Hand-over note: visit to the state railway's purchasing office

They will tender for six-axis arc welding robots that carry their own wire feeder, for the wagon repair shops. Welders are retiring, and the present robots catch their torch leads inside wagon frames. With the other framework customers, plan on 3,000 a year.

The tender asks for:
- Reach of 1,420 mm from the base's axis to the wrist centre.
- 10 kg at the wrist, with its centre of mass up to 200 mm from the tilt axis and 80 mm off the last axis. A further 12 kg rides on the elbow.
- Base turn of 300°, torch tilt of 120° either way, and 450° of torch turn in one run, for pipes.
- 170°/s on the three main axes and 350°/s on the wrist axes. Repeatability 0.1 mm.
- No more than 170 kg with feeder and torch.
- Existing plinths: 320 mm square, four M16 bolts on a 250 mm square.
- Their stock feeder (foot with four M6 threads, 80 x 70 mm) and air-cooled 350 A torch (36 mm shank, 6 mm key). The torch must be insulated from the arm.
- A separate cabinet gives 200 V three-phase, 2 kW on average.
- Spatter and grinding dust: IP54 for the body, IP67 for the wrist.
- ISO 10218-1: hard stops on the main axes, and no axis may drop when power fails.
- A fitter changes torch and lead in 30 minutes with hand tools. Bearings must be catalogue sizes, because spares are tendered separately.

Price decides half the points. The arm, without feeder, torch and cabinet, should cost us no more than 9,000 euros to make.

We have our own machining, spur gear cutting, grinding, sheet-metal, welding and assembly shops. Outside suppliers cover castings of all kinds, forgings, mouldings, extrusions, rubber, heat treatment, coatings, special gears and drives.

## Design

## What full stretch asks of the joints

The links follow from the reach: 150 mm from J1 to J2, a lower arm of 600, then 200 up and 640 forward to the wrist. 150 + 600 + √(640² + 200²) = 1,420 mm.

I allow 17 kg for the lower arm, 18 for the elbow without its load, and 13 for forearm and wrist. With everything level, J2 holds:

9.81 x (10 x 1.47 + 13 x 1.09 + 18 x 0.68 + 12 x 0.60 + 17 x 0.30) = about 525 N m.

J5 holds 19.6 N m of payload, 2.1 of reaction from the J6 gears and about 2 of its own weight.

| Joint | Motor, total ratio | Static need, N m | Rated / peak, N m | Top speed, motor rpm |
|---|---|---|---|---|
| J1 | 2 kW, 110.5 | none from weight | 490 / 1,100 | 210°/s, 3,870 |
| J2 | 2 kW, 121 | 525 | 600 / 1,300 | 190°/s, 3,830 |
| J3 | 1 kW, 126 | under 200 | 240 / 450 | 210°/s, 4,410 |
| J4 | 400 W, 72 | under 30 | 55 / 110 | 400°/s, 4,800 |
| J5 | 150 W, 87.75 | 23.7 | 26 / 70 | 400°/s, 5,850 |
| J6 | 150 W, 53.7 | 7.8 | 12 / 24 | 600°/s, 5,370 |

At full stretch J1 swings about 70 kg m². Its peak torque gives 170°/s in 70 x 2.97 / 1,100 = 0.2 s.

## Keeping the torch lead out of the wagon frame

| Question | Chosen | Turned down |
|---|---|---|
| Torch lead | through J4 and a hollow wrist | outside the arm: it catches, which is the complaint |
| Wrist support | one side | a fork: a second arm like the first would reach at least 96 mm from the middle plane, where the wrist ring ends at 47.5 |
| Wrist motors | in the forearm | behind the elbow: two more turning tubes and their bearings in 12.5 mm a side, between J4's 60 bore and the 35 lead passage |
| J1 | hollow reducer, motor beside it | motor on the axis: all cables would go round the outside |
| J2 | bare reducer | a balancer: 525 of 600 N m needs none, and it costs money |
| Lead at the torch | rotary connector | fixed end: J4 and J6 add up to 460° on about 0.87 m, 529°/m against the 360 allowed |

The torch cable is 20 mm thick and runs in a 42.5 mm corrugated hose. The flange bore of 50 leaves the hose 3.75 a side, so it can lean as the wrist bends. The cable is cut 40 over its straight way, and that slack feeds the bend.

## Driving a wrist with a hole in it

The wrist hangs on one crossed roller bearing, 35 x 95. J5's hypoid ring gear is clamped to its inner ring. J6's drive passes through the middle of that bearing on a cross shaft, turns the corner in a mitre pair, and reaches the hollow flange through 17 and 65 teeth.

J6's last mesh acts straight on the wire. The hole for its pinion's bush and the flange bearing's seat are bored in one set-up. The teeth are cut for 0.07 mm of play, and nitriding and pressing the gear leave 0.05. Where the wire meets the seam, 100 mm off the axis, that is still 0.05 x 100 / 32.5 = 0.154 mm. The wire is off by that much where J6 turns back within a weld. Repeatability is taken with every visit from the same direction (ISO 9283), which leaves the play out; even visits from both sides would lie only 0.154 / 2 = 0.077 mm off their mean. J5's ring gear counts for more: the wire lies 496 mm from its axis, so 0.01 mm of play at 45 mm moves it 0.11 mm.

Tilting J5 also turns J6, which the controller cancels with 14.04° of J6's motor for each degree of tilt.

## Stopping and holding

Every motor has a spring-applied brake. J2's must hold 525 / 121 = 4.3 N m. The parts list gives the motors' torques but not the brakes', which must be specified for all six axes. J2 and J3 meet polyurethane bumpers 2° past their range.

J1 has a 22 mm steel pin that meets a block in the base. Peak torque gives 1,100 / 0.124 = 8.9 kN. On a lever of 46 mm this bends the pin to 390 MPa, so it is 42CrMo4 and can be replaced. A runaway at 210°/s brings 70 x 3.67² / 2 = 470 J, and a motor that still pushes adds 8.9 x 17 = 150. The pin takes 480 in 17 mm of bending, so it must be made stronger. The energy on the J2 and J3 bumpers has yet to be worked out. J1's pin meets its block at about 171°.

## Pieces and how 3,000 a year makes them

| Pieces | Material | Process, and what it asks |
|---|---|---|
| Base, lower arm, forearm, wrist housing | aluminium A356 | cored gravity castings, milled; drafted walls, openings for core prints |
| Elbow housing | aluminium A356 | cored sand casting, milled |
| Turret | cast iron | cored sand casting; large seats ground |
| Side and wrist covers | aluminium A380 | die castings; one flat machined seam |
| Bearing covers, gear housings, motor plates | aluminium 6061-T6 | milled from plate |
| Spindle, flange, cross shaft, J6 gear, stops | 42CrMo4 | turned or cut from plate, then ground, hobbed or milled as needed |
| Cable tube, J6 bush, rings, nut | steel C45 | turned, then milled or ground as needed |
| Other spur gears | 16MnCr5 | turned, hobbed, case-hardened |
| Shelf, hood, guard, brackets, floor and cable covers, plates | sheet steel | laser-cut, some bent |
| Guide tube and fork | stainless steel | sawn and laser-cut, welded |
| Liners, feeder pad and shield | acetal | turned or laser-cut |
| Torch adapter, lips of hood and flange | phenolic laminate | turned or milled; insulates torch and cable from the arm |
| Torch sleeve and collar | aluminium 6061-T6 | turned, milled |
| Flat shims | spring steel | cut from sheet, ground to grades |
| Gaskets and other flat rubber | NBR, foam | die-cut |

The price aim puts the turret in iron. It stands over J1, so its weight loads no motor against gravity. The same aim keeps us from buying a hypoid generator: the three hypoid sets come matched from a gear maker, and we hob only spur teeth.

The feeder shelf is 5 mm S355. At its outer screws, 118 N x 141 mm on a net 87 x 5 section gives 46 MPa.

## Bought parts

Six servo motors, three cycloidal reducers, the hypoid and mitre gears, bearings, seals, connectors, rotary connector, hose and cables.

## Leads that have to twist

- **J1:** the leads hang in a loop in the base and rise through a lined tube. 170° on 0.6 m is 283°/m.
- **Lower arm:** the harness hangs free past J2 and J3, and lies under a sheet cover between them.
- **J4:** the wrist leads lie in a 9.5 mm ring round a guide tube. 190° on 0.53 m is 358°/m, with the limit at 360.
- **Welding current:** feeder, drive and torch are insulated from the arm.

## Building and mending it

1. Base, cable tube and J1 reducer; then turret, J1 motor, J2 drive and lower arm.
2. On a bench, the wrist housing goes onto the forearm and gets its gears, flange and cover. The gear block with both motors follows, then the side cover.
3. The J4 spindle goes into the elbow with both bearings on it. Forearm, J4 drive and J3 drive follow, and the elbow is screwed to the lower arm.
4. Harness, connector plate, floor cover, feeder and torch come last.

Three set screws free the torch. Its cable unscrews at the rotary connector and comes off at the feeder.

## Check against the tender

| Target | Verdict |
|---|---|
| Reach 1,420 mm | met, 1,420 |
| 10 kg at the wrist, 12 kg on the elbow | met on static torque for J1 to J4 and J6; J5 to be tested: 23.7 of 26 N m leaves 2.3 for friction and the stiffness of hose and cable |
| Turn 300°, tilt 120°, run 450° | met: 340°, 140° either way, 540° |
| 170 and 350°/s | met: at least 190 and 400 |
| Repeatability 0.1 mm | to be tested; the play in J6's last mesh takes 0.077 of it at most, and J5's hypoid play must be specified first |
| 170 kg | met by estimate, about 140; to be weighed |
| Plinth | met: foot about 285 square, bolts on 250 |
| Feeder, torch, insulation | fits met: four M6 on 80 x 70, bore 36 with a 6 mm keyway; insulated by laminate and acetal, resistance to be tested |
| 200 V; 2 kW average | voltage met; average to be tested |
| IP54, IP67 | to be tested |
| Stops and brakes | fitted on J1 to J3 and on all six axes; J1's pin is too weak for a runaway under power and must be made stronger; ISO 10218-1 assessment to be done |
| 30-minute change | to be tested |
| Torch lead that doesn't catch in wagon frames | missed so far: the hose's bow before the hood can still catch; to be measured and tried in a frame |
| Catalogue bearings | missed for the main bearings of J1 to J3, which come only with their reducers; met for the loose bearings. Question to the railway: may the whole reducer be the spare? |
| 9,000 euros | not costed, which must be done before release; served by the iron turret, bought hypoid sets and no balancer |

Weak spots that stay open:

- The torch cable bends on an estimated 70 mm at 120° of tilt and 60 at 140°, where it allows 55; this must be measured, and the tilt cut back if it is less. Cable and hose are wear parts, and a flexing test must set their interval.
- The wrist leads that pass through J4 have almost no twist in hand: they need more length, or J4 less than its 190°.
- Between hood and wrist the hose is in the open. It bows an estimated 40 mm beyond the forearm when the wrist bends, where it can still catch, and it rubs at the hood's edge and the flange's upper rim. On bare steel a worn hose could lay the live cable on the arm, so lips of phenolic laminate stand 4 mm before the hood's sheet and 2 mm above the rim. They are glued on, and acetal takes glue badly. A longer hood would stop short of the bow's crest, as the torch mount needs that room when it tilts the other way. So the bow must be measured, counted as part of the arm when paths are laid, and tried in a wagon frame.
- The harness sleeve bends tightly at the ends of J3. Its radius must be checked against the leads' limit, and the loop lengthened if it falls short.
- With J5 and J6 both at top speed, J6's motor would need 6,300 rpm of its 6,000, so the controller holds J6 to 560°/s while J5 runs at its 400.

The model that follows has no guard over the bow and no catalogue main bearings in J1 to J3. It can't be released until J1's pin has been made stronger, the cost has been worked out, the bow has been tried in a wagon frame and the railway has answered about the reducers, as a no would change J1 to J3.

design.py (build123d, millimetres) builds the pieces and their assembly, and ends with product, the parts list, where each made piece names the folder of its shop programs. Its other words: bodies: what moves as one, the first standing still; joins: how the copies of a body hold; joints: a tree, each at 0 in the pose drawn; couples: gears, screws, belts and cables; cables: drawn only; order: each copy with the way it comes from, and how far; show: about six seconds of the product at work; stands: false if it is held, hung or bolted down; mounted: what a wall, door or bench holds; yearly: how many are made in a year; spec: the ratings, loads, sizes and flows of such a product; drives: what moves each axis; tools: tool points with their payload. Part 1 of 6:

FILE: design.py
"""Six-axis arc welding robot with a hollow wrist: 10 kg, 1420 reach, wire feeder on the elbow.

Each link has X forward, Y along its cross axis and Z up. Cast links are drawn in two stages: the casting with its core, then what is machined.
"""

import math
from bisect import bisect
from functools import cache
from itertools import accumulate
from typing import NamedTuple

from build123d import *


SHOULDER_X, SHOULDER_Z, ARM_LENGTH, ELBOW_RISE, WRIST_X, FLANGE_DROP = 150, 450, 600, 200, 640, 100
DIP = 42
J1_RANGE, J2_RANGE, J4_RANGE, J5_RANGE, J6_RANGE = (-170, 170), (-90, 160), (-190, 190), (-140, 140), (-270, 270)
J3_RANGE = (-80, 195)

# Shop standards
PITCH = {3: 0.5, 4: 0.7, 5: 0.8, 6: 1, 8: 1.25, 10: 1.5, 12: 1.75}
CLEARANCE = {3: 3.4, 4: 4.5, 5: 5.5, 6: 6.6, 8: 9, 10: 11, 16: 18}  # ISO 273, medium
CAP_HEAD = {3: (5.5, 2.5), 4: (7, 3), 5: (8.5, 4), 6: (10, 5), 8: (13, 6), 10: (16, 8)}  # ISO 4762: head, key
COUNTERBORE = {3: 6.5, 4: 8, 5: 10, 6: 11, 8: 15, 10: 18}
KEY = {8: (2, 1), 10: (3, 1.4), 11: (4, 1.8), 19: (6, 2.8), 24: (8, 3.3)}  # DIN 6885, by shaft: width, depth in the hub
END_SCREW = {8: (3, 11, 1.5, 8), 10: (4, 14, 1.5, 10), 11: (4, 15, 1.5, 10), 24: (8, 32, 3, 20)}  # by shaft: thread, washer, its thickness, length
KEY_SEAT, KEY_L = {10: 1.8, 11: 2.5}, 8  # DIN 6885, by shaft: depth in it
LEAD_IN, SPIGOT_PLAY, PRESS, DRILL_POINT = 0.5, 0.04, 0.05, 140
PILOT_PLAY = 0.02  # motors and reducers, h6 in H7: an input gear runs within 0.02 of its reducer's axis
DRAFT, STOCK, GASKET, DOWEL_PRESS = 1.5, 2, 0.5, 0.02
SLOT_PLAY = 2  # a dowel that only clocks a piece stands in a slot so much longer than wide
EDGE_BREAK = 0.4  # on the cut rims of pieces too large to tumble; milled and not drawn
BORING_HEAD = 100  # larger seats are ground in iron, and milled and gauged in aluminium
MILLED_PLAY = 0.15  # on large pilots that centre no gear: the J4 covers and the dowelled carriers
CORD, GROOVE_W, GROOVE_DEPTH = 2, 3, 1.5  # O-rings at static faces, squeezed 25%
SHIM = 0.5  # nominal; each is chosen at assembly to set a preload, a mounting distance or a backlash
GRIP = 1  # the rubber of a gland, a clamp or a seal is so much narrower than what it holds

# Base
FOOT, FOOT_H, FLOOR_HOLES = 283, 22, 250  # four M16 floor bolts
BASE_TOP, BASE_FRONT, BASE_REAR, BASE_SIDE, BASE_WALL, BASE_CEILING, BASE_DRAFT = 235, 135, -112, 122, 10, 205, 1
WINDOW_W, WINDOW_Z = 150, (58, 215)  # behind the connector plate
PANEL_W, PANEL_Z, PANEL_T = 194, (42, 228), 4
FOAM, FOAM_REBATE = 6, (8, 4)  # closed-cell EPDM in a cast rebate round the window: squeezed 27 to 40% over the casting's 0.4
FLOOR_GASKET = 1.5  # over the floor cover
FLOOR_TOP, FLOOR_COVER, FLOOR_COVER_T, FLOOR_RIM, FLOOR_RECESS = 14, (176, 166), 2, 14, 6  # the cover and its screws lie sunk in the foot
SOCKET_X, SOCKET_Z, SOCKET_CUT, SOCKET_HOLES = (-52, 4), 160, (35, 82), (32, 103)  # heavy-duty connectors, size 16B: power, signal
WELD_X, WELD_SOCKET_D, WELD_SOCKET_Z, WELD_LUG_L, GAS_Z, GAS_THREAD = 56, 24, 128, 50, 182, 16
BATTERY_Z, BATTERY_BOX = 64, (112, 32, 58)  # 26 clear under the plugs' levers
EARTH_X, EARTH_LUG, EARTH_POLES, BOND_AT, BOND_BOSS = -29, (20, 2.5), 36, (-100, 62, 71), 20  # lug: length, height of its barrel; poles: from the socket's middle
# Four DIN 580 M10 eyebolts go into the side walls, under the stop pin's path, and come out once the robot stands; pulled in their plane they bear 4 x 115 kg
LIFTING_X, LIFTING_Z, LIFTING_THREAD = 45, 205, (10, 20)
DRAIN_Y, DRAIN_Z, DRAIN_D, DRAIN_O_RING = -75, 224, 6, 8  # old grease leaves J1 under the reducer
BUSH_PLATE_W, BUSH_PLATE_Z, BUSH_PLATE_T, BUSH_T, PIN_PITCH = 146, (108, 201), 3, 6, (16, 15)  # strain relief behind the sockets
BUSH_POST, BUSH_POSTS_X, SIGNAL_WAYS = (7, 75), (-20, 33), (38, 11)  # flats and length; middle and pitch of the encoder leads in the bush
LEADS, EARTH_LEAD, BATTERY_LEAD = ((12, 12, 10, 8, 7, 7, 7), (6, 6, 5, 5, 5, 5)), 4, 4  # diameters: motors J1 to J6, feeder; encoders J1 to J6
# The J1 stop is a steel pin that meets a block sunk in the base. It bears the drive's 8.9 kN at 400 MPa; in a runaway it bends at 29 kN,
# takes 480 J in 17 mm, and is then renewed; the sides of its iron socket then bear 140 MPa of their 250
J1_STOP_R, J1_BUMPER_D, J1_BUMPER_L, J1_BUMPER_SOCKET, J1_BUMPER_BOSS = 124, 22, 52, 48, (64, 64)
STOP_BLOCK_T, STOP_NOSE, STOP_FOOT, STOP_NOTCH = 20, (16, 15), (90, 16), (38, 6)

# J1: hollow cycloidal reducer of size 50C under an offset spur stage
J1_CASE_D, J1_CASE_PILOT, J1_CARRIER_D, J1_SEAT, J1_RATIO = 222, 184, 176, 232, 32.5
TUBE_D, TUBE_BORE, TUBE_FLANGE, TUBE_FLANGE_T, TUBE_Z = 60, 54, 88, 5, (221, 355)
TUBE_COLLAR, TUBE_GROOVE, TUBE_LINER_SEAT = (64, 23), (61, 15), (66, 6)  # diameter and height of each
TUBE_LINER_BORE, TUBE_LINER_RISE = 51, 1.5
TUBE_WAYS = ((-8, 17), (3, 9), (19, 1), (12, 16), (1, -12), (-17, 3))  # x, y: J1 and J2 leads, harness, welding lead
NECK_R, NECK_TOP, LEAD_SEAL, LEAD_SEAL_PLATE = (48, 40), 372, (63, 12), (68, 2)  # a press seal in the turret's neck shuts the tube and grips every lead
J1_SLEEVE_D, J1_SLEEVE_TOP, CENTRE_GEAR_Z, CENTRE_WEB, CENTRE_BORE = 96, 314, 312, 10, 64
J1_BEARING, J1_SEAL = (70, 90, 10), (60, 75, 8)  # bore, outside, width
J1_MOTOR_ANGLE, J1_MOTOR_Z, J1_PAD, J1_PINION_ROOM = 110, 372, 134, (62, 299)

# Turret
TURRET_Z, SKIRT_R, SKIRT_TOP, DECK_R, DECK_Z, TURRET_CEILING = 290, 136, 322, 116, 348, 334
RING_R, RING_Y, CRADLE_R, CRADLE_Y, RIB_X, RIB_T = 100, (-74, -5), 88, (38, 75), -16, 16
J2_STOP_R, J3_STOP_R, OVERRUN = 115, 82, 2  # the bumpers meet so many degrees past each end of the range

# Lower arm; rows: height, from Y, to Y, half depth, fullness
ARM_ROWS = [(-88, -154, -107, 88, 5), (15, -154, -107, 88, 5), (90, -162, -110, 79, 4.5), (180, -171, -117, 67, 4), (330, -172, -120, 60, 4),
            (470, -169, -115, 58, 4), (535, -153, -105, 60, 4.5), (592, -133, -100, 64, 5), (664, -130, -100, 64, 5)]
ARM_WALL, ARM_ROOM_Z, ARM_WINDOWS, ARM_WINDOW_W = 9, (38, 572), ((125, 275), (420, 530)), 58
ARM_OUTER_WALL, ARM_GROOVE_D = 16, 31  # the wall with the windows carries the arm's twist round them; between them the harness lies in a groove of it
ARM_DISHES = ((136, -122), (92, -113))  # round the screw heads at J2 and J3: diameter, floor
WASHER_PLATES, WASHER_PLATE_T, CARRIER_O_RING = ((80, 124), (48, 84)), 3, 40  # steel under those heads: bore, outside
ARM_CROWN = 14  # the head of the arm leans in by this
ARM_RIM = 7  # round the seats of the reducers' carriers
ARM_BARS, ARM_CLAMPS, ARM_CLAMP_X, ARM_CLAMP_Y, CLAMP_EAR = (292, 403), (245, 450), -6, -130, 24
COVER_Y, COVER_Z, COVER_W, COVER_T, COVER_NOTCH = -177, (150, 555), 112, 3, (46, 85)
LEAD_CLAMPS, LEAD_X = (165, 540), 22  # the welding lead's clamps on the cover
HARNESS_D, BUNDLE_D, WELD_LEAD_D, GAS_HOSE_D = 32, 26, 16, 8
TORCH_CABLE_D = 20  # coaxial through-arm cable, 70 mm2 of fine strands round the tube for wire and gas, for bends of R55
CONDUIT_D, CONDUIT_BORE = 42.5, 36.5  # corrugated polyurethane hose NW 36, for bends of R50
BRACKET_T, BRACKET_REACH, BRACKET_PITCH, BRACKET_RISE = 4, 56, 24, 46
GLAND_HEAD, GLAND_THREAD, GLAND_NUT, CLAMP_BAND, CLAMP_LINING = 18, 12, 6, 1.5, 2

# Elbow
ELBOW_AF, ELBOW_NOSE_AF, ELBOW_X, ELBOW_BREAK = 174, 140, (22, 109), 69
HUB_R, HUB_Y, SHELF_Z, SHELF_REAR, LEG_FRONT = 70, (-76, -22), -100, -55, 96
TOP_PAD_X, TOP_PAD_Y, SIDE_PADS = (30, 60), 24, (181, 60)
J4_ROOM_D, J4_BEARING, J4_BEARING_X, J4_FRONT_SEAL, J4_REAR_SEAL = 132, (85, 110, 13), (67, 92), (90, 105, 6), (65, 80, 6)
RETAINER_AF, RETAINER_T, REAR_COVER_AF, REAR_COVER_T, REAR_SPIGOT = 136, 6, 168, 6, 5
J4_SEAT, J4_SHOULDER_T = J4_BEARING[1] + 0.03, 3  # one bore takes both bearings and the ring between them
J4_BORE, SPINDLE_TAIL, SPINDLE_PILOT, LINER_BORE, LINER_FLANGE_T = 60, 17, (66, 4), 57, 2
GUIDE_TUBE, GUIDE_X, GUIDE_FORK = (38, 1.5), (10, 146), (54, 52, 4)  # keeps the torch cable off the wrist's leads, which get a ring 9.5 wide
J4_PINION_X, J4_OFFSET, J4_PAD_Z, J4_NOSE, J4_BOX_T, J4_PLATE_T, J4_BOX = 45, 35, -90, (41, 24), 30, 12, (14, 112, 80)
J4_PINION_BEARING, J4_WHEEL_ROOM, J4_PINION_ROOM, J4_NOSE_GROOVE = (15, 35, 11), (50, 18), (26, 26), (38, 6)  # 7202 B
GUARD_X, GUARD_Y, GUARD_Z, GUARD_T, GUARD_ARM = 148, 8, (-245, -119), 4, (66, 28)  # in front of the J4 motor
SHELF_T, SHELF_X, SHELF_Y, SHELF_LIP = 5, (-125, 10), (-74, 158), 36
INSULATION_T, INSULATING_BUSH = 3, (6.2, 9, 26, 4.5)  # under the feeder and its drive; bore, sleeve, flange, sleeve's length
BUSH_WASHER = 6.6, 22, 2  # ISO 7094; with the screws at 5 N m, 4.2 kN, the flanges bear 13.5 MPa
SHIELD_Y, SHIELD_Z, REAR_CLAMP_SPACER = (-20, 34), (-44, 22), (4.3, 8, 10)  # a shield and a clamp keep the wrist's leads off the live drive

# Forearm; rows: X, from Y, to Y, half height, chamfer on each side
FOREARM_X, SEAM_Y, CHEEK_Y, NOSE_R, FOREARM_WALL, BOX_Y, TUBE_END, TUBE_Y, TUBE_CHAMFER = 116, -96, -56, 58, 6, -20, 432, 47, 22
FOREARM_ROWS = [(FOREARM_X - STOCK, -51, 51, 51, 30, 30), (270, -45, 47, 46, 26, 26), (302, -70, 52, 55, 14, 24),
                (372, SEAM_Y - 3, 50, NOSE_R, 4, TUBE_CHAMFER), (410, SEAM_Y - 4, TUBE_Y, NOSE_R, 2, TUBE_CHAMFER), (TUBE_END, SEAM_Y - 4, TUBE_Y, NOSE_R, 2, TUBE_CHAMFER),
                (TUBE_END + 2, SEAM_Y - 4, BOX_Y, NOSE_R, 2, 2), (552, SEAM_Y - 4, BOX_Y, NOSE_R, 2, 2), (562, SEAM_Y - 4, CHEEK_Y + 3.5, NOSE_R, 2, 2),
                (WRIST_X + NOSE_R + 2, SEAM_Y - 4, CHEEK_Y + 3.5, NOSE_R, 2, 2)]
NOTCH_X, NOTCH_Y, NOTCH_Z, SWING_R = 528, -48, 18, 78  # room for the wrist at the ends of J5
HATCH_X, HATCH_Z, HATCH_RIM_Y, MOTOR_ROOM_END = (394, 587), 49, -84, 520
SIDE_COVER_ROOF = [(382, 5), (505, 22), (592, 23), (WRIST_X + NOSE_R, 5)]  # X, height; one cover on one flat seam
SIDE_COVER_WALL, SIDE_COVER_LEAN = 3.5, 18
HOOD_X, HOOD_T, HOOD_EDGE, HOOD_BEND, HOOD_GAP = (414, 465), 1.5, -17, 3, 0.6
HOOD_LIP = (12, 4, 4)  # glued round the hood's front edge: length, what stands before the sheet, thickness there

# J5 and J6 drives
BLOCK_X, BLOCK_Y, BLOCK_Z, BLOCK_CHAMFER, BLOCK_PLATE_T = (518, 582), (-114, -62), (-46, 47), 12, 8
HYPOID_Y, J5_OFFSET, J6_OFFSET, WHEEL_ROOM, PINION_ROOM, END_SCREW_ROOM = -95, 27, -15, (34.4, 19), (19, 19), (13, 24)
WRIST_PINION_BEARING, WRIST_MOTOR_ANGLE = (12, 32, 10), -20  # 7201 B
# The cross shaft runs in a back-to-back pair of 7001 A (C 5.8, C0 3 kN). At the peak torque the nearer takes 1 kN: static safety 2.9; L10 at the rated torque is over 100000 h
SMALL_BEARING, CROSS_END_D, CROSS_SPACER = (12, 28, 8), 10, (12.1, 16, 2)
NEEDLE_BEARING, THRUST_WASHER = (8, 12, 10), (8.1, 14, 0.98)  # HK 0810
J5_BEARING, J5_BEARING_Y, J5_SEAL = (35, 95, 15), -64, (58, 72, 6)  # crossed roller ring with plain holes in both rings
CUP_PRESS, SLEEVE_PRESS = 0.02, 0.2  # thin drawn steel; the cups' bore is N6
J5_SLEEVE, J5_RING_WEB, J5_FLATS, WRIST_WASHER = (57.4, J5_SEAL[0], 8), 5, 32, (26, 52.4, 2)
# The motor plate is the rear wall of the oil room; a rubber ring in its rim seals on a milled band of the forearm and on the side cover
BULKHEAD_FLOOR, BULKHEAD_LAND, BULKHEAD_GAP, BULKHEAD_GROOVE, BULKHEAD_T, BULKHEAD_SQUEEZE = -50, (507, 521), 0.5, (4.5, 2.5), 3, 0.7
J4_RING_D, J4_RING_FACE, J5_RING_FACE, J6_RING_FACE = 124, J4_PINION_X + 8.5, 9, 5.5
J4_HYPOID, J5_HYPOID, J6_HYPOID = 36, 45, 7.2  # ratios
J4_HEAD, J5_HEAD, J6_HEAD = (16, 48, 70, 15), (13, 64, 84, 12), (11, 78, 92, 10)  # hypoid pinions: pitch diameter, from, to, neck
J6_RING_D, J6_RING_HUB = 52, (16, 10.5)  # the tips of its teeth pass those of the J5 pinion by 2
MITRE_MODULE, MITRE_TEETH, MITRE_BACK, MITRE_FACE, MITRE_BORE, MITRE_PIN_Z, MITRE_PIN = 1.25, 20, 23, 6, 8, 19.5, (3, 16)

# Wrist and flange
CHEEK_R, WRIST_Y, CHEEK_FOOT, WRIST_RING_R, WRIST_RING_Z, WRIST_HUB_END = 54, (-55, -31), 30, 46, (-70, -41), -83
MITRE_ROOM, WRIST_COVER_T, WRIST_COVER_EDGE, J6_PINION_ROOM = (53, -56), 6.5, -37, (20, -52)
J6_BEARING, J6_BEARING_TOP, J6_TOP_SEAL, J6_SEAL, J6_ROOM = (60, 76, 8), -68, (55, 63, 5), (66, 76, 6), (70, -50)  # thin crossed roller ring
FLANGE_BORE, FLANGE_TOP, FLANGE_CIRCLE, BEARING_RING_D, BEARING_RING_H, LOBE = 50, -42, 58, 94, 26, (28, 5)
FLANGE_LIP = (52.5, 3), (54.6, 2)  # glued into the flange's upper rim, above the seal's lip: diameter and height of its seat and of its head
J6_SEAT, RING_CIRCLE = J6_BEARING[1] + 0.01, 88  # H7 and g5: neither ring is pressed, both are clamped at their ends
# The bearing ring seats metal to metal. Its cord, squeezed 23%, runs round the bearing and the J6 pinion's room, inside the screws
RING_CORD, RING_GROOVE, RING_CORD_R, RING_CORD_BLEND = 1.5, (2, 1.15), (40.2, 12), 5
NUT_THREAD, NUT_PITCH, NUT_D, NUT_H, NUT_RELIEF, NUT_SLOT, J6_SPACER = 56, 0.75, 62, 5.5, (55, 1.3), (4, 1.5), (56.2, 64.6, 1)
# The J6 pinion's bush is pressed into a hole that is bored in one set-up with the flange's seat, so that each mesh of J6 has a setting of its own
J6_BUSH_D, J6_BUSH_HEAD, J6_BUSH_PRESS = 16, (18, 2), 0.04
WRIST_BAND, WRIST_STEP = (47.5, -56), 2.5  # round the foot of the ring, and on its half toward the cheek

# Torch and work
MOUNT_D, ADAPTER_H, SLEEVE_H, COLLAR_H, MOUNT_BORE, TORCH_SHANK, TORCH_SHANK_L = 74, 27, 71, 24, 47, 36, 34
MOUNT_PILOT, MOUNT_CIRCLE, SLEEVE_BORE, ADAPTER_GRIP, TORCH_KEY, TORCH_NOTCH = (68, 3), 60, 50, 9, (6, 2.8), (7, 1.5)
HOSE_CUFF_D, HOSE_CUFF_GRIP = 49, 16  # wider than the adapter's bore, so that it keeps the hose in the mount and lets it turn
SWIVEL_THREAD, SWIVEL_PITCH, SWIVEL_L, SWIVEL_FLATS, SWIVEL_HEAD = 27, 1.5, 24, 30, 6  # the torch cable's rotary connector
SWIVEL_COLLAR, SWIVEL_PLAY = (24, 1.5, 4.5), 0.03  # collar: diameter, from, to
TORCH_D, TORCH_L, NECK_D, NECK_STRAIGHT, NECK_BEND, NECK_ANGLE, NECK_END, NOZZLE_D, NOZZLE_L = 46, 108, 17, 38, 70, 45, 26, 22, 58
WORK_PLATE, WORK_AT, WORK_TUBE, WORK_TUBE_Y = (420, 690, 5), (-20, -795, 274), (94, 4, 40), -816


class Servo(NamedTuple):
    """An AC servo motor with brake and absolute encoder, to its catalogue sizes."""
    square: float
    length: float
    pilot: float
    circle: float
    screw: int
    flange: float
    shaft: int
    shaft_l: float
    shoulder: float
    cap: float
    sockets: tuple  # threads for the power plug and the encoder plug


class Reducer(NamedTuple):
    """A two-stage cycloidal reducer; output, flange and end are places along the joint's axis."""
    case: float
    body: float
    carrier: float
    output: float
    flange: tuple
    end: float
    ratio: float


class Spur(NamedTuple):
    """A 20 degree spur gear; its hub starts at z = 0 and the teeth follow. thin: its share of the backlash, in modules."""
    module: float
    teeth: int
    width: float
    hub: float
    hub_l: float
    bore: float
    thin: float = 0.06

    @property
    def radius(self):
        return self.module * self.teeth / 2

    @property
    def length(self):
        return self.hub_l + self.width


class Gland(NamedTuple):
    """A split strain-relief gland, which goes round a lead that has its plugs on."""
    thread: int
    flats: float
    lead: float


class Bumper(NamedTuple):
    """A polyurethane sleeve on a steel core; its foot takes the bending and its spigot the shear."""
    d: float
    length: float
    spigot: float
    socket: float
    screw: int
    screw_l: float

    def screws(self, points, out):
        return Screws([Vector(p) - out * self.socket for p in points], out, self.screw, self.socket + self.length - self.screw - 1, self.screw_l)

    def holes(self, screws):
        return Holes(screws.at(self.socket), screws.out, self.spigot, self.socket, "seat"), screws.tapped()

    def angles(self, ends, radius):
        """Where two of them stand that a third meets past the ends of a range."""
        past = OVERRUN + round(2 * math.degrees(math.asin(self.d / 2 / radius)))
        return ends[0] - past, ends[1] + past


J2_BUMPER = Bumper(34, 25, 22, 10, 10, 45)
J3_BUMPER = Bumper(26, 18, 16, 8, 8, 35)
SERVO_130 = Servo(130, 192, 110, 145, 8, 14, 24, 58, 6, 42, (17, 12))
SERVO_90 = Servo(90, 160, 80, 100, 6, 10, 19, 40, 4, 34, (17, 12))
SERVO_60 = Servo(60, 128, 50, 70, 4, 7, 11, 30, 3, 24, (12, 8))
SERVO_40 = Servo(40, 110, 30, 46, 4, 5, 8, 25, 3, 20, (12, 8))
J2_REDUCER = Reducer(183, 150, 140, -106, (-92, RING_Y[0]), -38, 121)  # size 60N
J3_REDUCER = Reducer(133, 108, 96, -100, (-90, HUB_Y[0]), -38, 126)  # size 25N
CARRIER_PILOT = 3
# Teeth that are hardened after hobbing get 0.12 to 0.14 module of backlash: 0.24 at J1, 0.12 at J4 and 0.11 in the wrist, under 1 minute of arc at each joint
J1_PINION, CENTRE_GEAR = Spur(2, 25, 20, 40, 34, 24), Spur(2, 85, 18, 0, 0, CENTRE_BORE)
J4_PINION, J4_WHEEL = Spur(1, 22, 12, 18, 16, 11), Spur(1, 44, 10, 20, 1, 11)
WRIST_PINION, WRIST_WHEEL = Spur(0.8, 20, 11, 13, 12, 8, 0.07), Spur(0.8, 39, 8, 17, 3, 10, 0.07)
J6_PINION, J6_GEAR = Spur(1, 17, 11, 10.5, 3, 0, 0.03), Spur(1, 65, 10, 0, 0, 56, 0.04)
HARNESS_GLAND, LEAD_GLAND = Gland(40, 46, BUNDLE_D), Gland(25, 32, WELD_LEAD_D)

X, Y, Z = Vector(1, 0, 0), Vector(0, 1, 0), Vector(0, 0, 1)


def facing(origin, way, side=None):
    """A place with its z along way and its x along side."""
    return Plane(origin, x_dir=side or (Y if abs(way.X) > 0.9 else X), z_dir=way).location


def point(place, x=0, y=0, z=0):
    return (place * Pos(x, y, z)).position


def heading(place, way):
    return point(place, *way) - place.position


def polar(radius, angle):
    return radius * math.cos(math.radians(angle)), radius * math.sin(math.radians(angle))


def circle_of(place, diameter, count, start=0, only=None):
    """Points on a bolt circle about the place's z."""
    return [point(place, *polar(diameter / 2, start + 360 * k / count)) for k in only or range(count)]


def meshed(centre, way, mate, gear):
    """The place of a gear that turns a gap toward its mate, whose tooth points at it."""
    return facing(centre, way, mate) * Rot(0, 0, 180 / gear.teeth)


def tight(d):
    """The bore that grips a bearing, M7."""
    return round(d - (0.01 if d < 30 else 0.02), 2)


def easy(d):
    """The seat of a cover's or a carrier's pilot."""
    return d + MILLED_PLAY * (d > BORING_HEAD)


def full(d):
    """The journal that grips a bearing, k5."""
    return round(d + (0.01 if d < 30 else 0.02), 2)


class Holes(NamedTuple):
    """Like holes. kind: drill, tap, ream, bore (drilled and bored), sink (flat floor), pocket (milled) or seat (bored to H7). cored: what is open before the cut."""
    mouths: list
    out: Vector
    d: float
    depth: float
    kind: str = "drill"
    through: bool = False
    above: float = 0  # metal that stands over the mouth
    cored: float = 0
    fine: float = 0  # pitch of a fine thread

    @property
    def pitch(self):
        return self.fine or PITCH[self.d]

    @property
    def drilled(self):
        """Diameter and depth of the drill that goes before a tap or reamer."""
        if self.kind == "tap":
            return round(self.d - self.pitch + 0.01, 1), self.depth + (0 if self.through else math.ceil(2 * self.pitch))
        return (round(self.d - (0.2 if self.d < 13 else 0.5), 1), self.depth + (0 if self.through else 1)) if self.kind in ("ream", "bore") else (self.d, self.depth)

    def seen_from(self, place):
        return self._replace(mouths=[point(place.inverse(), *p) for p in self.mouths], out=heading(place.inverse(), self.out))

    def threads(self):
        return [{"male": False, "d": self.d, "pitch": self.pitch, "from": p, "to": p - self.out * self.depth} for p in self.mouths]


def seat(centre, out, d, depth, cored=0, kind="seat", **more):
    return Holes([Vector(centre)], out, d, depth, kind, cored=cored, **more)


def pocket(centre, out, d, depth, cored=0, **more):
    return seat(centre, out, d, depth, cored, "pocket", **more)


def sealed_seat(centre, out, pilot, d, depth, cored=0):
    """A seat of diameter d behind a step for the O-ring round its pilot."""
    return pocket(centre, out, pilot + 2 * GROOVE_W, GROOVE_DEPTH, cored), seat(Vector(centre) - out * GROOVE_DEPTH, out, d, depth - GROOVE_DEPTH, cored)


class Screws(NamedTuple):
    """A screwed joint: points on the tapped face, the way to the heads, and the thickness under them."""
    points: list
    out: Vector
    d: int
    grip: float
    length: float
    standard: str = "ISO4762"

    def at(self, height):
        return [Vector(p) + self.out * height for p in self.points]

    def tapped(self, wall=0, above=0):
        return Holes(self.at(0), self.out, self.d, wall or math.ceil(self.length - self.grip + 1.5 * PITCH[self.d]), "tap", bool(wall), above)

    def clear(self, top=None, bottom=0):
        top = self.grip if top is None else top
        return Holes(self.at(top), self.out, CLEARANCE[self.d], top - bottom, through=True)

    def sunk(self, top):
        return Holes(self.at(top), self.out, COUNTERBORE[self.d], top - self.grip, "sink")


class Slot(NamedTuple):
    """A milled slot, H7 across, that holds a dowel sideways and leaves it free along the x of its mouth."""
    mouth: Location
    width: float
    depth: float

    def seen_from(self, place):
        return self._replace(mouth=place.inverse() * self.mouth)

    def floor(self):
        with BuildSketch(mode=Mode.PRIVATE) as plan:
            SlotCenterToCenter(SLOT_PLAY, self.width)
        return self.mouth * Pos(0, 0, -self.depth) * plan.sketch.face()


class Dowels(NamedTuple):
    """ISO 2338 pins, half in each piece."""
    points: list
    out: Vector
    d: int
    length: float

    def reamed(self, side, wall=0):
        return Holes([Vector(p) for p in self.points], self.out * -side, self.d - DOWEL_PRESS * (side < 0), wall or self.length / 2 + (0.5 if side > 0 else 0), "ream", bool(wall))

    def slot(self, toward):
        """For the free end of the last pin; it points at the pin or pilot that centres the piece."""
        return Slot(facing(self.points[-1], -self.out, Vector(toward) - Vector(self.points[-1])), self.d, self.length / 2 + 0.5)

    def hole_and_slot(self, wall=0):
        """For the free ends of a pair."""
        return self._replace(points=self.points[:1]).reamed(1, wall), self.slot(self.points[0])


def motor_screws(motor, servo, length, only=None):
    return Screws(circle_of(motor, servo.circle, 4, 45, only), -heading(motor, Z), servo.screw, servo.flange, length)


def grease_hole(mouth, out, wall, d=10):
    return Holes([Vector(mouth)], out, d, wall, "tap", True, above=1, fine=1)


def oil_hole(mouth, out, wall):
    return grease_hole(mouth, out, wall, 8)


def zero_mark(at, out):
    """One of two pips that stand side by side across a joint at its zero, well within one turn of its motor."""
    return Holes([Vector(at)], out, 2, 1, above=1)


def round_y(angle):
    """A direction across a cross axis, from X toward Z."""
    return X.rotate(Axis.Y, -angle)


# Where the links stand
BASE = Rot(0, 0, 180)
TURRET = Rot(0, 0, -90)
ARM = TURRET * Pos(SHOULDER_X, 0, SHOULDER_Z)
ELBOW = ARM * Pos(0, 0, ARM_LENGTH) * Rot(0, DIP, 0) * Pos(0, 0, ELBOW_RISE)  # the forearm shares this frame
WRIST = ELBOW * Pos(WRIST_X, 0, 0) * Rot(0, -DIP, 0)


def on_j2(y):
    return Vector(SHOULDER_X, y, SHOULDER_Z)


def on_j3(y):
    return Vector(0, y, -ELBOW_RISE)


def on_j5(y):
    return Vector(WRIST_X, y, 0)


# Places and fastenings in the base
PANEL = facing((BASE_REAR, 0, 0), -X, -Y)  # its y is the height
SOCKETS = [PANEL * Pos(x, SOCKET_Z, PANEL_T) for x in SOCKET_X]
WELD_SOCKET, GAS_INLET, BATTERY = (PANEL * Pos(x, z, PANEL_T) for x, z in ((WELD_X, WELD_SOCKET_Z), (WELD_X, GAS_Z), (0, BATTERY_Z)))
PANEL_SCREWS = Screws([point(PANEL, s * (PANEL_W / 2 - 7), z) for s in (-1, 1) for z in (PANEL_Z[0] + 8, sum(PANEL_Z) / 2, PANEL_Z[1] - 8)], -X, 5, PANEL_T, 12)
FLOOR_SCREWS = Screws([Vector(i * (FLOOR_COVER[0] / 2 - inset), j * (FLOOR_COVER[1] / 2 - inset), FLOOR_RECESS) for i in (-1, 0, 1) for j in (-1, 0, 1) if i or j
                       for inset in [FLOOR_RIM / 2 + 3 * abs(i * j)]], -Z, 4, FLOOR_GASKET + FLOOR_COVER_T, 10, "ISO7380")
FLOOR_COVER_AT = Pos(0, 0, FLOOR_RECESS - FLOOR_SCREWS.grip)
SOCKET_SCREWS = Screws([point(at, s * SOCKET_HOLES[0] / 2, t * SOCKET_HOLES[1] / 2) for at in SOCKETS for s in (-1, 1) for t in (-1, 1)], -X, 4, 5, 10)
WELD_SOCKET_SCREWS = Screws([point(WELD_SOCKET, 0, y) for y in (-24, 24)], -X, 4, 5, 10)
BATTERY_SCREWS = Screws([point(BATTERY, s * (BATTERY_BOX[0] / 2 + 7)) for s in (-1, 1)], -X, 4, 5, 10)
EARTH_LUGS = [facing(point(PANEL, EARTH_X, SOCKET_Z), X, Z), facing(BOND_AT, -X, -Y)]  # on the connector plate and on the casting
EARTH_SCREW, BOND_SCREW = Screws([EARTH_LUGS[0].position], X, 4, 2, 6), Screws([BOND_AT], -X, 4, 2, 10)
J1_DRAIN = Holes([Vector(0, -BASE_SIDE, DRAIN_Z)], -Y, 10, 11, "tap", above=1, fine=1)
TUBE_SCREWS = Screws(circle_of(Pos(0, 0, TUBE_Z[0]), 76, 4, 45), Z, 5, TUBE_FLANGE_T, 16)
J1_CARRIER_SCREWS = Screws(circle_of(Pos(0, 0, J1_SEAT), 118, 9), Z, 10, 52, 70)
J1_CARRIER_DOWEL = Dowels([(-75, 0, J1_SEAT)], Z, 8, 20)
STOP_BLOCK_AT = facing((J1_STOP_R - STOP_BLOCK_T / 2, 0, BASE_TOP), X)  # its y is the height
STOP_BLOCK_SCREWS = Screws([(J1_STOP_R, y, BASE_TOP - STOP_FOOT[1]) for y in (-33, 33)], Z, 8, STOP_FOOT[1] - 8.5, 25)
BUSH_PLATE_AT = PANEL * Pos(0, 0, -BUSH_POST[1] - BUSH_PLATE_T)
BUSH_SCREWS = Screws([point(PANEL, x, z, -BUSH_POST[1]) for x in BUSH_POSTS_X for z in (BUSH_PLATE_Z[0] + 7, BUSH_PLATE_Z[1] - 7)], X, 4, BUSH_PLATE_T, 10)
BUSH_POSTS = Screws(BUSH_SCREWS.at(-BUSH_POST[1]), X, 4, 0, PANEL_T)
# Where each lead leaves its socket, and where it passes the bush; they pass on either side of those that rise into the tube
PINS = [[(x + PIN_PITCH[0] * (0.5 - k % 2), SOCKET_Z + PIN_PITCH[1] * (k // 2 - 1.5)) for k in range(len(leads))] for x, leads in zip(SOCKET_X, LEADS)]
BUSH_WAYS = [PINS[0], [(SIGNAL_WAYS[0] + SIGNAL_WAYS[1] * (0.5 - k % 2), SOCKET_Z + SIGNAL_WAYS[1] * (k // 2 - 1)) for k in range(len(LEADS[1]))]]

# In the turret
J1_LINE = Vector(*polar(1, J1_MOTOR_ANGLE))
J1_MOTOR_AT = J1_LINE * (J1_PINION.radius + CENTRE_GEAR.radius) + Z * J1_MOTOR_Z
J1_MOTOR, J1_ROTOR = facing(J1_MOTOR_AT, -Z, -Y), facing(J1_MOTOR_AT, -Z, -J1_LINE)
CENTRE_GEAR_AT = meshed((0, 0, CENTRE_GEAR_Z), Z, J1_LINE, CENTRE_GEAR)
J2_MOTOR = facing(on_j2(RING_Y[1]), -Y, -X)
TURRET_BRACKET = facing((0, RING_Y[0] - BRACKET_T, 380), Y, -X)
CENTRE_GEAR_SCREWS = Screws(circle_of(CENTRE_GEAR_AT * Pos(0, 0, J1_SLEEVE_TOP - CENTRE_GEAR_Z), 85, 6), Z, 5, CENTRE_GEAR_Z + CENTRE_WEB - J1_SLEEVE_TOP, 16)
TURRET_SCREWS = Screws(circle_of(Pos(0, 0, TURRET_Z), 208, 16, 11.25, (0, 1, 2, 7, 8, 9, 10, 11, 12)), Z, 8, 45, 60)
TURRET_DOWEL = Dowels([(104, 0, TURRET_Z)], Z, 8, 20)
J1_MOTOR_SCREWS, J2_MOTOR_SCREWS = motor_screws(J1_MOTOR, SERVO_130, 25), motor_screws(J2_MOTOR, SERVO_130, 25)
J2_CASE_SCREWS = Screws(circle_of(facing(on_j2(RING_Y[0]), -Y), 168, 12, 15), -Y, 8, 18, 35)
J1_BUMPER_AT = Pos(-J1_STOP_R, 0, TURRET_Z)
J1_BUMPER_SCREW = Screws([point(J1_BUMPER_AT, z=J1_BUMPER_SOCKET)], Z, 8, 8, 20)
J2_BUMPER_SCREWS = J2_BUMPER.screws([on_j2(RING_Y[0]) + round_y(90 - a) * J2_STOP_R for a in J2_BUMPER.angles(J2_RANGE, J2_STOP_R)], -Y)
TURRET_BRACKET_SCREWS = Screws([point(TURRET_BRACKET, 0, s * BRACKET_PITCH / 2, BRACKET_T) for s in (-1, 1)], -Y, 6, BRACKET_T, 12)
TURRET_PLUGS = [grease_hole((-66, -30, DECK_Z), Z, DECK_Z - TURRET_CEILING), grease_hole((62, 42, DECK_Z), Z, DECK_Z - TURRET_CEILING),
                grease_hole(on_j2(-32) + Z * RING_R, Z, RING_R - J2_REDUCER.body / 2 + 4)]

# In the lower arm
J2_CARRIER_SCREWS = Screws([p for a in (10, 30, 50) for p in circle_of(facing((0, J2_REDUCER.output, 0), -Y), 102, 3, a + 60)], -Y, 10, J2_REDUCER.output - ARM_DISHES[0][1] + WASHER_PLATE_T, 35)
J3_CARRIER_SCREWS = Screws(circle_of(facing((0, J3_REDUCER.output, ARM_LENGTH), -Y), 66, 6), -Y, 8, J3_REDUCER.output - ARM_DISHES[1][1] + WASHER_PLATE_T, 30)
J2_DOWEL = Dowels([(0, J2_REDUCER.output, -51)], -Y, 10, 20)
J3_DOWEL = Dowels([(0, J3_REDUCER.output, ARM_LENGTH + 33)], -Y, 8, 20)
ARM_BUMPER_SCREW = J2_BUMPER.screws([(0, J2_REDUCER.output + CARRIER_PILOT, J2_STOP_R)], Y)
HEAD_BUMPER_SCREW = J3_BUMPER.screws([(0, J3_REDUCER.output + CARRIER_PILOT, ARM_LENGTH - J3_STOP_R)], Y)
ARM_PLUGS = [grease_hole((0, floor, z), -Y, reducer.output - floor) for z, reducer, (_, floor) in zip((0, ARM_LENGTH), (J2_REDUCER, J3_REDUCER), ARM_DISHES)]  # old grease leaves beyond each reducer
COVER_AT = facing((0, COVER_Y, 0), -Y)
COVER_SCREWS = Screws([(x, COVER_Y, z) for z in ARM_BARS for x in (-38, 38)], -Y, 6, COVER_T, 12)
ARM_CLAMP_SCREWS = Screws([(ARM_CLAMP_X + CLAMP_EAR, ARM_CLAMP_Y, z) for z in ARM_CLAMPS], -Y, 5, 2, 10)
LEAD_CLAMP_SCREWS = Screws([(LEAD_X + CLAMP_EAR, COVER_Y, z) for z in LEAD_CLAMPS], -Y, 5, COVER_T + 2, 10)

# In the elbow
J3_MOTOR = facing(on_j3(HUB_Y[1]), -Y, X) * Rot(0, 0, 50)
J4_BOX_AT = facing((J4_PINION_X, J4_OFFSET, J4_PAD_Z), -Z)  # on the hypoid pinion's axis, z downward
J4_SPAN = J4_PINION.radius + J4_WHEEL.radius
J4_PLATE_AT = J4_BOX_AT * Pos(0, 0, J4_BOX_T)
J4_MOTOR_AT = point(J4_PLATE_AT, J4_SPAN, 0, J4_PLATE_T)
J4_MOTOR, J4_ROTOR = facing(J4_MOTOR_AT, Z, X), facing(J4_MOTOR_AT, Z, -X)
J4_WHEEL_AT = meshed(point(J4_PLATE_AT, 0, 0, -J4_WHEEL_ROOM[1]), -Z, X, J4_WHEEL)
J4_AXIS = facing((0, 0, 0), X)
RETAINER_AT, REAR_COVER_AT = facing((ELBOW_X[1], 0, 0), X), facing((ELBOW_X[0], 0, 0), -X)
ELBOW_BRACKET = facing((76, HUB_Y[0], -126), -Y)
SHELF_AT = Pos(0, 0, SHELF_Z)
FEEDER_AT = Pos(0, 0, SHELF_Z + SHELF_T + INSULATION_T)
GUIDE_FORK_AT = REAR_COVER_AT * Pos(0, 0, REAR_COVER_T)
GUIDE_SCREWS = Screws([point(GUIDE_FORK_AT, GUIDE_FORK[0] - 8, y) for y in (-16, 16)], -X, 5, GUIDE_FORK[2], 16)
J3_BUMPER_SCREWS = J3_BUMPER.screws([on_j3(HUB_Y[0]) + round_y(-90 - a) * J3_STOP_R for a in J3_BUMPER.angles(J3_RANGE, J3_STOP_R)], -Y)
J3_CASE_SCREWS = Screws(circle_of(facing(on_j3(HUB_Y[0]), -Y), 122, 16, 11.25), -Y, 5, 14, 25)
J3_MOTOR_SCREWS, J4_MOTOR_SCREWS = motor_screws(J3_MOTOR, SERVO_90, 20), motor_screws(J4_MOTOR, SERVO_60, 16)
RETAINER_SCREWS = Screws(circle_of(RETAINER_AT, 123, 8), X, 4, RETAINER_T, 16, "ISO7380")
REAR_COVER_CIRCLE = circle_of(REAR_COVER_AT, 152, 8, 135)  # the first of these also holds the clamp of the wrist's leads
REAR_COVER_SCREWS, REAR_CLAMP_SCREW = Screws(REAR_COVER_CIRCLE[1:], -X, 4, REAR_COVER_T, 12), Screws(REAR_COVER_CIRCLE[:1], -X, 4, REAR_COVER_T + REAR_CLAMP_SPACER[2] + 2, 25)
REAR_CLAMP = facing(REAR_CLAMP_SCREW.at(REAR_COVER_T + REAR_CLAMP_SPACER[2])[0], -X, -Y)
J4_BOX_SCREWS = Screws([point(J4_BOX_AT, x, y) for x in (0, J4_SPAN) for y in (-33, 33)], -Z, 5, J4_BOX_T + 6, 45)
J4_PLATE_DOWELS = Dowels([point(J4_PLATE_AT, -22, y) for y in (-30, 30)], -Z, 4, 12)
GUARD_AT = facing((GUARD_X, 0, 0), X)  # its x is the elbow's Y, its y the elbow's Z
GUARD_SCREWS = Screws([point(J4_PLATE_AT, x, -J4_BOX[2] / 2, J4_PLATE_T / 2) for x in (43, 56)], Y, 4, GUARD_T, 10)
SHELF_SCREWS = Screws([(x, y, SHELF_Z) for x in (-40, -14) for y in (-62, -36)], Z, 8, SHELF_T, 20)
FEEDER_SCREWS = Screws([point(FEEDER_AT, x, y) for x in (-100, -20) for y in (70, 140)], -Z, 6, SHELF_T + 2 * INSULATION_T + BUSH_WASHER[2], 25)
ELBOW_BRACKET_SCREWS = Screws([point(ELBOW_BRACKET, 0, s * BRACKET_PITCH / 2) for s in (-1, 1)], -Y, 6, BRACKET_T, 16)
ELBOW_PLUGS = [grease_hole((56, 0, ELBOW_AF / 2), Z, (ELBOW_AF - J4_ROOM_D) / 2 + 3), grease_hole((45, 0.5 - SIDE_PADS[0] / 2, 0), -Y, (SIDE_PADS[0] - J4_ROOM_D) / 2 + 3),
               grease_hole(on_j3(J3_REDUCER.end + 5) + round_y(225) * HUB_R, round_y(225), HUB_R - SERVO_90.pilot / 2 + 1)]
J4_DRAIN = grease_hole(point(J4_PLATE_AT, -14, 0, J4_PLATE_T), -Z, J4_PLATE_T)  # under the spur pair

# In the forearm
J4_RING_WEB, J4_SHIM_T = 6, 1
SPINDLE_SCREWS = Screws(circle_of(J4_AXIS * Pos(0, 0, FOREARM_X), 75, 8, 22.5), -X, 5, FOREARM_X - J4_BEARING_X[0] + J4_RING_WEB, 65)
SPINDLE_DOWEL = Dowels([(FOREARM_X, 0, 39)], X, 4, 12)
WRIST_SPAN = WRIST_PINION.radius + WRIST_WHEEL.radius
WRIST_MOTOR_X = BLOCK_X[0] - BLOCK_PLATE_T
WRIST_LINE = Vector(0, *polar(1, WRIST_MOTOR_ANGLE))
WRIST_MOTORS = [facing(Vector(WRIST_MOTOR_X, HYPOID_Y, z) + WRIST_LINE * WRIST_SPAN, X, Y) for z in (J5_OFFSET, J6_OFFSET)]
WRIST_ROTORS = [facing(at.position, X, -WRIST_LINE) for at in WRIST_MOTORS]
WRIST_WHEELS = [meshed((BLOCK_X[0] + WHEEL_ROOM[1], HYPOID_Y, z), -X, WRIST_LINE, WRIST_WHEEL) for z in (J5_OFFSET, J6_OFFSET)]
BLOCK_AT, BLOCK_PLATE_AT = facing((BLOCK_X[0], 0, 0), X), facing((WRIST_MOTOR_X, 0, 0), X)  # their x is the forearm's Y, their y its Z
BETWEEN_SHAFTS = (J5_OFFSET + J6_OFFSET) / 2
WRIST_MOTOR_SCREWS = Screws([p for at in WRIST_MOTORS for p in motor_screws(at, SERVO_40, 12, (0, 2)).points], -X, 4, SERVO_40.flange, 12)
BLOCK_PLATE_SCREWS = Screws([(BLOCK_X[0], -106, BETWEEN_SHAFTS), (BLOCK_X[0], -66, -2)], -X, 4, 3.5, 10)
BLOCK_DOWELS = Dowels([(BLOCK_X[0], -72, 41), (BLOCK_X[0], -98, -38)], -X, 3, 8)
BLOCK_SCREWS = Screws([(x, BLOCK_Y[1], z) for x, z in ((553, BETWEEN_SHAFTS), (555, 40), (544, -39))], -Y, 5, 10, 20)
BLOCK_SEAT_AT = facing((0, BLOCK_Y[1], 0), -Y)
BLOCK_SEAT_DOWELS = Dowels([point(BLOCK_SEAT_AT, 553, y) for y in (-28, 28)], -Y, 4, 12)
J5_BEARING_AT = facing(on_j5(J5_BEARING_Y), -Y)
J5_BEARING_SCREWS = Screws(circle_of(J5_BEARING_AT, 83, 8, 22.5), -Y, 4, 9, 16)
SIDE_COVER_AT = facing((0, SEAM_Y - GASKET, 0), -Y)  # its x is the forearm's X, its y the forearm's Z

SIDE_COVER_SCREWS = Screws([(x, SEAM_Y, s * z) for x, z in ((388, 34), (470, 53.5), (550, 53.5)) for s in (-1, 1)]
                           + circle_of(facing(on_j5(SEAM_Y), -Y), 107, 12, only=(1, 3, 9, 11)), -Y, 4, 4, 12)
HOOD_SCREWS = [Screws([(423, 18, s * NOSE_R)], Z * s, 4, HOOD_T, 8, "ISO7380") for s in (1, -1)]
VENT_AT = facing((NOTCH_X, -34, 42), X)
FOREARM_PLUGS = [oil_hole((536, -76, -NOSE_R), -Z, NOSE_R - HATCH_Z + 0.5), oil_hole(on_j5(-86) + round_y(300) * NOSE_R, round_y(300), NOSE_R - J5_BEARING[1] / 2 + 1)]
WRIST_BUNDLE_D = 15
WRIST_CLAMP_SCREW = Screws([(448, BOX_Y - FOREARM_WALL - 2, CLAMP_EAR - 2)], -Y, 5, 2, 8)

# In the wrist
J6_SHAFT_Y = -J6_PINION.radius - J6_GEAR.radius
MITRE_FLOOR = -MITRE_BACK - 1
CROSS_SHAFT_AT = facing((0, J6_SHAFT_Y, 0), -Y, -Z)  # at the apex of the mitre pair
J6_SHAFT_AT = facing((0, J6_SHAFT_Y, 0), -Z, Y)
J6_GEAR_AT = meshed((0, 0, J6_BEARING_TOP + J6_SPACER[2]), Z, -Y, J6_GEAR)
J6_BUSH_AT = Pos(0, J6_SHAFT_Y, 0)
BEARING_RING_AT = facing((0, 0, WRIST_RING_Z[0]), -Z)
WRIST_COVER_AT = facing((0, WRIST_Y[1] + GASKET, 0), Y, -X)  # its y is the wrist's Z
J5_RING_AT = facing((0, J5_BEARING_Y - J5_BEARING[2], 0), -Y)
WRIST_WASHER_AT = facing((0, MITRE_ROOM[1], 0), Y, -X)  # its y is the wrist's Z
# At 5.5 kN each these hold 119 N m by friction; two flats on the hub clock the ring gear
WRIST_SCREWS = Screws(circle_of(J5_RING_AT, 45, 8, 22.5), Y, 4, MITRE_ROOM[1] - J5_BEARING_Y + J5_BEARING[2] + WRIST_WASHER[2], 30)
WRIST_COVER_SCREWS = Screws(circle_of(facing((0, WRIST_Y[1], 0), -Y), 88, 5, 90, (0, 1, 4)) + [Vector(x, WRIST_Y[1], -22) for x in (-36, 36)], Y, 3, 3.5, 10)
BEARING_RING_SCREWS = Screws(circle_of(Pos(0, 0, WRIST_RING_Z[0]), RING_CIRCLE, 8, 22.5), -Z, 3, BEARING_RING_H, 35)
WRIST_PLUGS = [*[oil_hole(Y * sum(WRIST_Y) / 2 + round_y(a) * CHEEK_R, round_y(a), CHEEK_R - MITRE_ROOM[0] / 2 + 1) for a in (130, 186)],  # the mitre room
               oil_hole((-WRIST_BAND[0], 0, -62), -X, WRIST_BAND[0] - J6_ROOM[0] / 2 + 1)]  # the J6 gear's room
RING_PLUG = oil_hole((BEARING_RING_D / 2, 0, -82), X, (BEARING_RING_D - J6_ROOM[0]) / 2 + 1)
ADAPTER_AT = facing((0, 0, -FLANGE_DROP), -Z)
SLEEVE_AT = ADAPTER_AT * Pos(0, 0, ADAPTER_H)
COLLAR_AT = SLEEVE_AT * Pos(0, 0, SLEEVE_H)
TORCH_AT = COLLAR_AT * Pos(0, 0, COLLAR_H)
SWIVEL_AT = facing((0, 0, -TORCH_SHANK_L), -Z)  # in the torch
NOZZLE_AT = Pos(NECK_BEND, 0, TORCH_L + NECK_STRAIGHT) * Rot(0, NECK_ANGLE, 0) * Pos(-NECK_BEND, 0, NECK_END)  # in the torch
ADAPTER_SCREWS = Screws(circle_of(ADAPTER_AT, FLANGE_CIRCLE, 6, 30), -Z, 4, ADAPTER_GRIP, 16)  # their heads lie 11 from the sleeve, in wells that it shuts
ADAPTER_DOWEL = Dowels([point(ADAPTER_AT, FLANGE_CIRCLE / 2)], -Z, 4, 12)
MOUNT_SCREWS = Screws(circle_of(SLEEVE_AT * Pos(0, 0, -MOUNT_PILOT[1]), MOUNT_CIRCLE, 3, 60), -Z, 5, 88, 100)  # through collar and sleeve, blind in the laminate
SLEEVE_DOWEL = Dowels([point(SLEEVE_AT, *polar(MOUNT_CIRCLE / 2, 120), -MOUNT_PILOT[1])], Z, 4, 12)
COLLAR_DOWEL = Dowels([point(COLLAR_AT, *polar(MOUNT_CIRCLE / 2, 135), MOUNT_PILOT[1])], -Z, 4, 12)


# Ways of building


def side(y):
    """A sketch plane across a cross axis: x forward, y up; it extrudes toward -Y."""
    return Plane.XZ.offset(-y)


def cut(*groups):
    """Cuts holes from the piece being built."""
    for holes in groups:
        r, (pilot, deep), top = holes.d / 2, holes.drilled, holes.above
        wall = [(r + LEAD_IN, top), (r + LEAD_IN, 0), (r, -LEAD_IN)][not top:] if holes.kind == "seat" else [(r, top)]
        floor = [(0, -holes.depth)]
        if holes.kind in ("drill", "tap", "ream") and not holes.through:
            floor = [(pilot / 2, -holes.depth), (pilot / 2, -deep)] * (deep > holes.depth) + [(0, -deep - pilot / 2 / math.tan(math.radians(DRILL_POINT / 2)))]
        with Locations(*[facing(mouth, holes.out) for mouth in holes.mouths]):
            add(turned(tuple([(0, top), *wall, (r, -holes.depth), *floor])), mode=Mode.SUBTRACT)


def cut_slot(slot):
    extrude(slot.floor(), slot.depth, dir=heading(slot.mouth, Z), mode=Mode.SUBTRACT)


@cache
def turned(profile):
    """A solid of revolution about Z from (radius, z) corners."""
    with BuildPart() as solid:
        with BuildSketch(Plane.XZ):
            with BuildLine():
                Polyline(*profile, close=True)
            make_face()
        revolve(axis=Axis.Z)
    return solid.part


def stepped(outside, inside=None, edge=LEAD_IN):
    """The half section of a turned piece from its (diameter, from, to) steps, with every outside corner chamfered."""
    inside = inside or [(0, outside[0][1], outside[-1][2])]
    corners = [(d / 2, z) for d, *ends in outside for z in ends] + [(d / 2, z) for d, *ends in inside for z in ends][::-1]
    profile = []
    for before, here, after in zip(corners[-1:] + corners, corners, corners[1:] + corners[:1]):
        back, on = Vector(before) - Vector(here), Vector(after) - Vector(here)
        size = round(min(edge, 0.45 * back.length, 0.45 * on.length), 1)
        if here[0] and size and on.cross(back).Z > 0 and abs(on.dot(back)) < 1e-6:
            profile += [tuple(Vector(here) + way.normalized() * size)[:2] for way in (back, on)]
        else:
            profile.append(here)
    return tuple(profile)


@cache
def outline(*corners, radius=0):
    """A face through the corners, all rounded."""
    with BuildSketch() as shape:
        with BuildLine():
            Polyline(*corners, close=True)
        make_face()
        if radius:
            fillet(shape.vertices(), radius)
    face = shape.sketch.face()
    return face if face.normal_at().Z > 0 else -face


def mirrored(*half):
    """Corners of an outline that is symmetric about its x."""
    return (*half, *[(x, -y) for x, y in half[::-1] if y])


def octagon(across, radius=4):
    return outline(*[polar(across / 2 / math.cos(math.pi / 8), 22.5 + 45 * k) for k in range(8)], radius=radius)


@cache
def ridged(plane, low, high, reach, draft=DRAFT):
    """A slab from low to high along the plane's y that thickens toward x = 0: the draft on two faces that lie along the pull."""
    rise = reach * math.tan(math.radians(draft))
    with BuildPart() as slab:
        extrude(plane * outline((-reach, low), (0, low - rise), (reach, low), (reach, high), (0, high + rise), (-reach, high)), 900, both=True)
    return slab.part


def flat_beyond(origin, out):
    """Machines away all that stands beyond a plane."""
    split(bisect_by=Plane(origin, z_dir=out), keep=Keep.BOTTOM)


@cache
def teeth_of(gear):
    """The outline of an involute gear, one tooth on +x."""
    base, root, tip = gear.radius * math.cos(math.radians(20)), gear.radius - 1.25 * gear.module, gear.radius + gear.module
    involute = lambda r: math.sqrt(max(r / base, 1) ** 2 - 1) - math.acos(min(base / r, 1))
    half = lambda r: math.degrees((math.pi * gear.module / 2 - gear.thin * gear.module) / (2 * gear.radius) + involute(gear.radius) - involute(r))
    foot, step = root + 0.3 * gear.module, 360 / gear.teeth
    spread = half(foot) + math.degrees(0.25 * gear.module / root)
    radii = [foot + (tip - foot) * k / 4 for k in range(5)]
    edges = []
    for k in range(gear.teeth):
        at = lambda r, angle: polar(r, k * step + angle)
        edges += [Edge.make_line(at(root, -spread), at(foot, -half(foot))), Edge.make_spline([Vector(at(r, -half(r))) for r in radii]),
                  Edge.make_three_point_arc(at(tip, -half(tip)), at(tip, 0), at(tip, half(tip))),
                  Edge.make_spline([Vector(at(r, half(r))) for r in radii[::-1]]), Edge.make_line(at(foot, half(foot)), at(root, spread)),
                  Edge.make_three_point_arc(at(root, spread), at(root, step / 2), at(root, step - spread))]
    return Face(Wire(edges))


def gear_blank(gear, stock=0):
    """The turned blank of a spur gear; stock stays in the bore for grinding."""
    steps = [(gear.hub, 0, gear.hub_l), (2 * (gear.radius + gear.module), gear.hub_l, gear.length)]
    return stepped(steps[not gear.hub_l:], [(gear.bore - 2 * stock, 0, gear.length)], 0.3)


def hob(gear, start):
    """Cuts the teeth of the piece being built."""
    with BuildSketch(Plane.XY.offset(start), mode=Mode.PRIVATE) as gaps:
        Circle(gear.radius + 2 * gear.module)
        add(teeth_of(gear), mode=Mode.SUBTRACT)
    extrude(gaps.sketch, gear.width, mode=Mode.SUBTRACT)


def key_on(shaft, start, length, mode=Mode.ADD):
    """A DIN 6885 key on +x of a shaft, or its keyway in a hub."""
    (width, depth), play = KEY[shaft], 0.1 * (mode == Mode.ADD)
    with Locations((0, 0, start)):
        Box(shaft / 2 + depth - play, width - play / 5, length, align=(Align.MIN, Align.CENTER, Align.MIN), mode=mode)


def key_at(shaft, z):
    """The middle of the floor of a keyseat on +x of a shaft."""
    return facing((shaft / 2 - KEY_SEAT[shaft], 0, z), X, Z)


def limb_section(z, y0, y1, half, fullness, lean):
    """A section of the lower arm: a full ellipse whose halves lean in from the parting."""
    y, wide, edges = (y0 + y1) / 2, (y1 - y0) / 2, []
    for high in (half, -half):
        slant = min(lean * half, 0.6 * wide)
        turns = [k * math.pi / 400 for k in range(401)]
        rise = [abs(math.sin(t)) ** (2 / fullness) if 0 < k < 400 else 0 for k, t in enumerate(turns)]
        fine = [Vector(high * r, y + (wide - slant * r) * math.copysign(abs(math.cos(t)) ** (2 / fullness), math.cos(t)), z) for t, r in zip(turns, rise)]
        run = [0, *accumulate((b - a).length for a, b in zip(fine, fine[1:]))]
        spots = [(bisect(run, s := run[-1] * k / 12) - 1, s) for k in range(1, 12)]
        points = [fine[0], *(fine[i] + (fine[i + 1] - fine[i]) * ((s - run[i]) / (run[i + 1] - run[i])) for i, s in spots), fine[-1]]
        ways = [Vector(way * high, -slant, 0).normalized() * (run[-1] / 12) for way in (1, -1)]
        edges.append(Edge.make_spline(points, ways, parameters=list(range(13)), scale=False))
    return Wire(edges)


def even(rows, count):
    """Rows at even steps on curves that pass through the given ones and never overshoot them."""
    steps = [math.hypot(b[0] - a[0], max(abs(v - u) for u, v in zip(a[1:4], b[1:4]))) for a, b in zip(rows, rows[1:])]
    rates = [[(v - u) / h for u, v in zip(a, b)] for a, b, h in zip(rows, rows[1:], steps)]
    slopes = [rates[0], *([2 * p * q / (p + q) if p * q > 0 else 0 for p, q in zip(a, b)] for a, b in zip(rates, rates[1:])), rates[-1]]
    out = []
    for i in range(count):
        s, k = i * sum(steps) / (count - 1), 0
        while k < len(steps) - 1 and s > steps[k]:
            s, k = s - steps[k], k + 1
        t, h = s / steps[k], steps[k]
        out.append([(1 + 2 * t) * (1 - t) ** 2 * a + t * (1 - t) ** 2 * h * p + t * t * (3 - 2 * t) * b + t * t * (t - 1) * h * q
                    for a, b, p, q in zip(rows[k], rows[k + 1], slopes[k], slopes[k + 1])])
    return out


def barrel(row, way):
    """Rows that close an end as a barrel about the cross axis."""
    z, y0, y1, half, fullness = row
    return [(z + way * half * (1 - math.sqrt(1 - f * f)), y0, y1, half * f, fullness) for f in (0.12, 0.2, 0.3, 0.4, 0.5, 0.6, 0.7, 0.8, 0.87, 0.93, 0.97, 0.99, 1)]


def limb(rows, count):
    return Solid.make_loft([limb_section(*row, math.tan(math.radians(DRAFT))) for row in even(rows, count)])
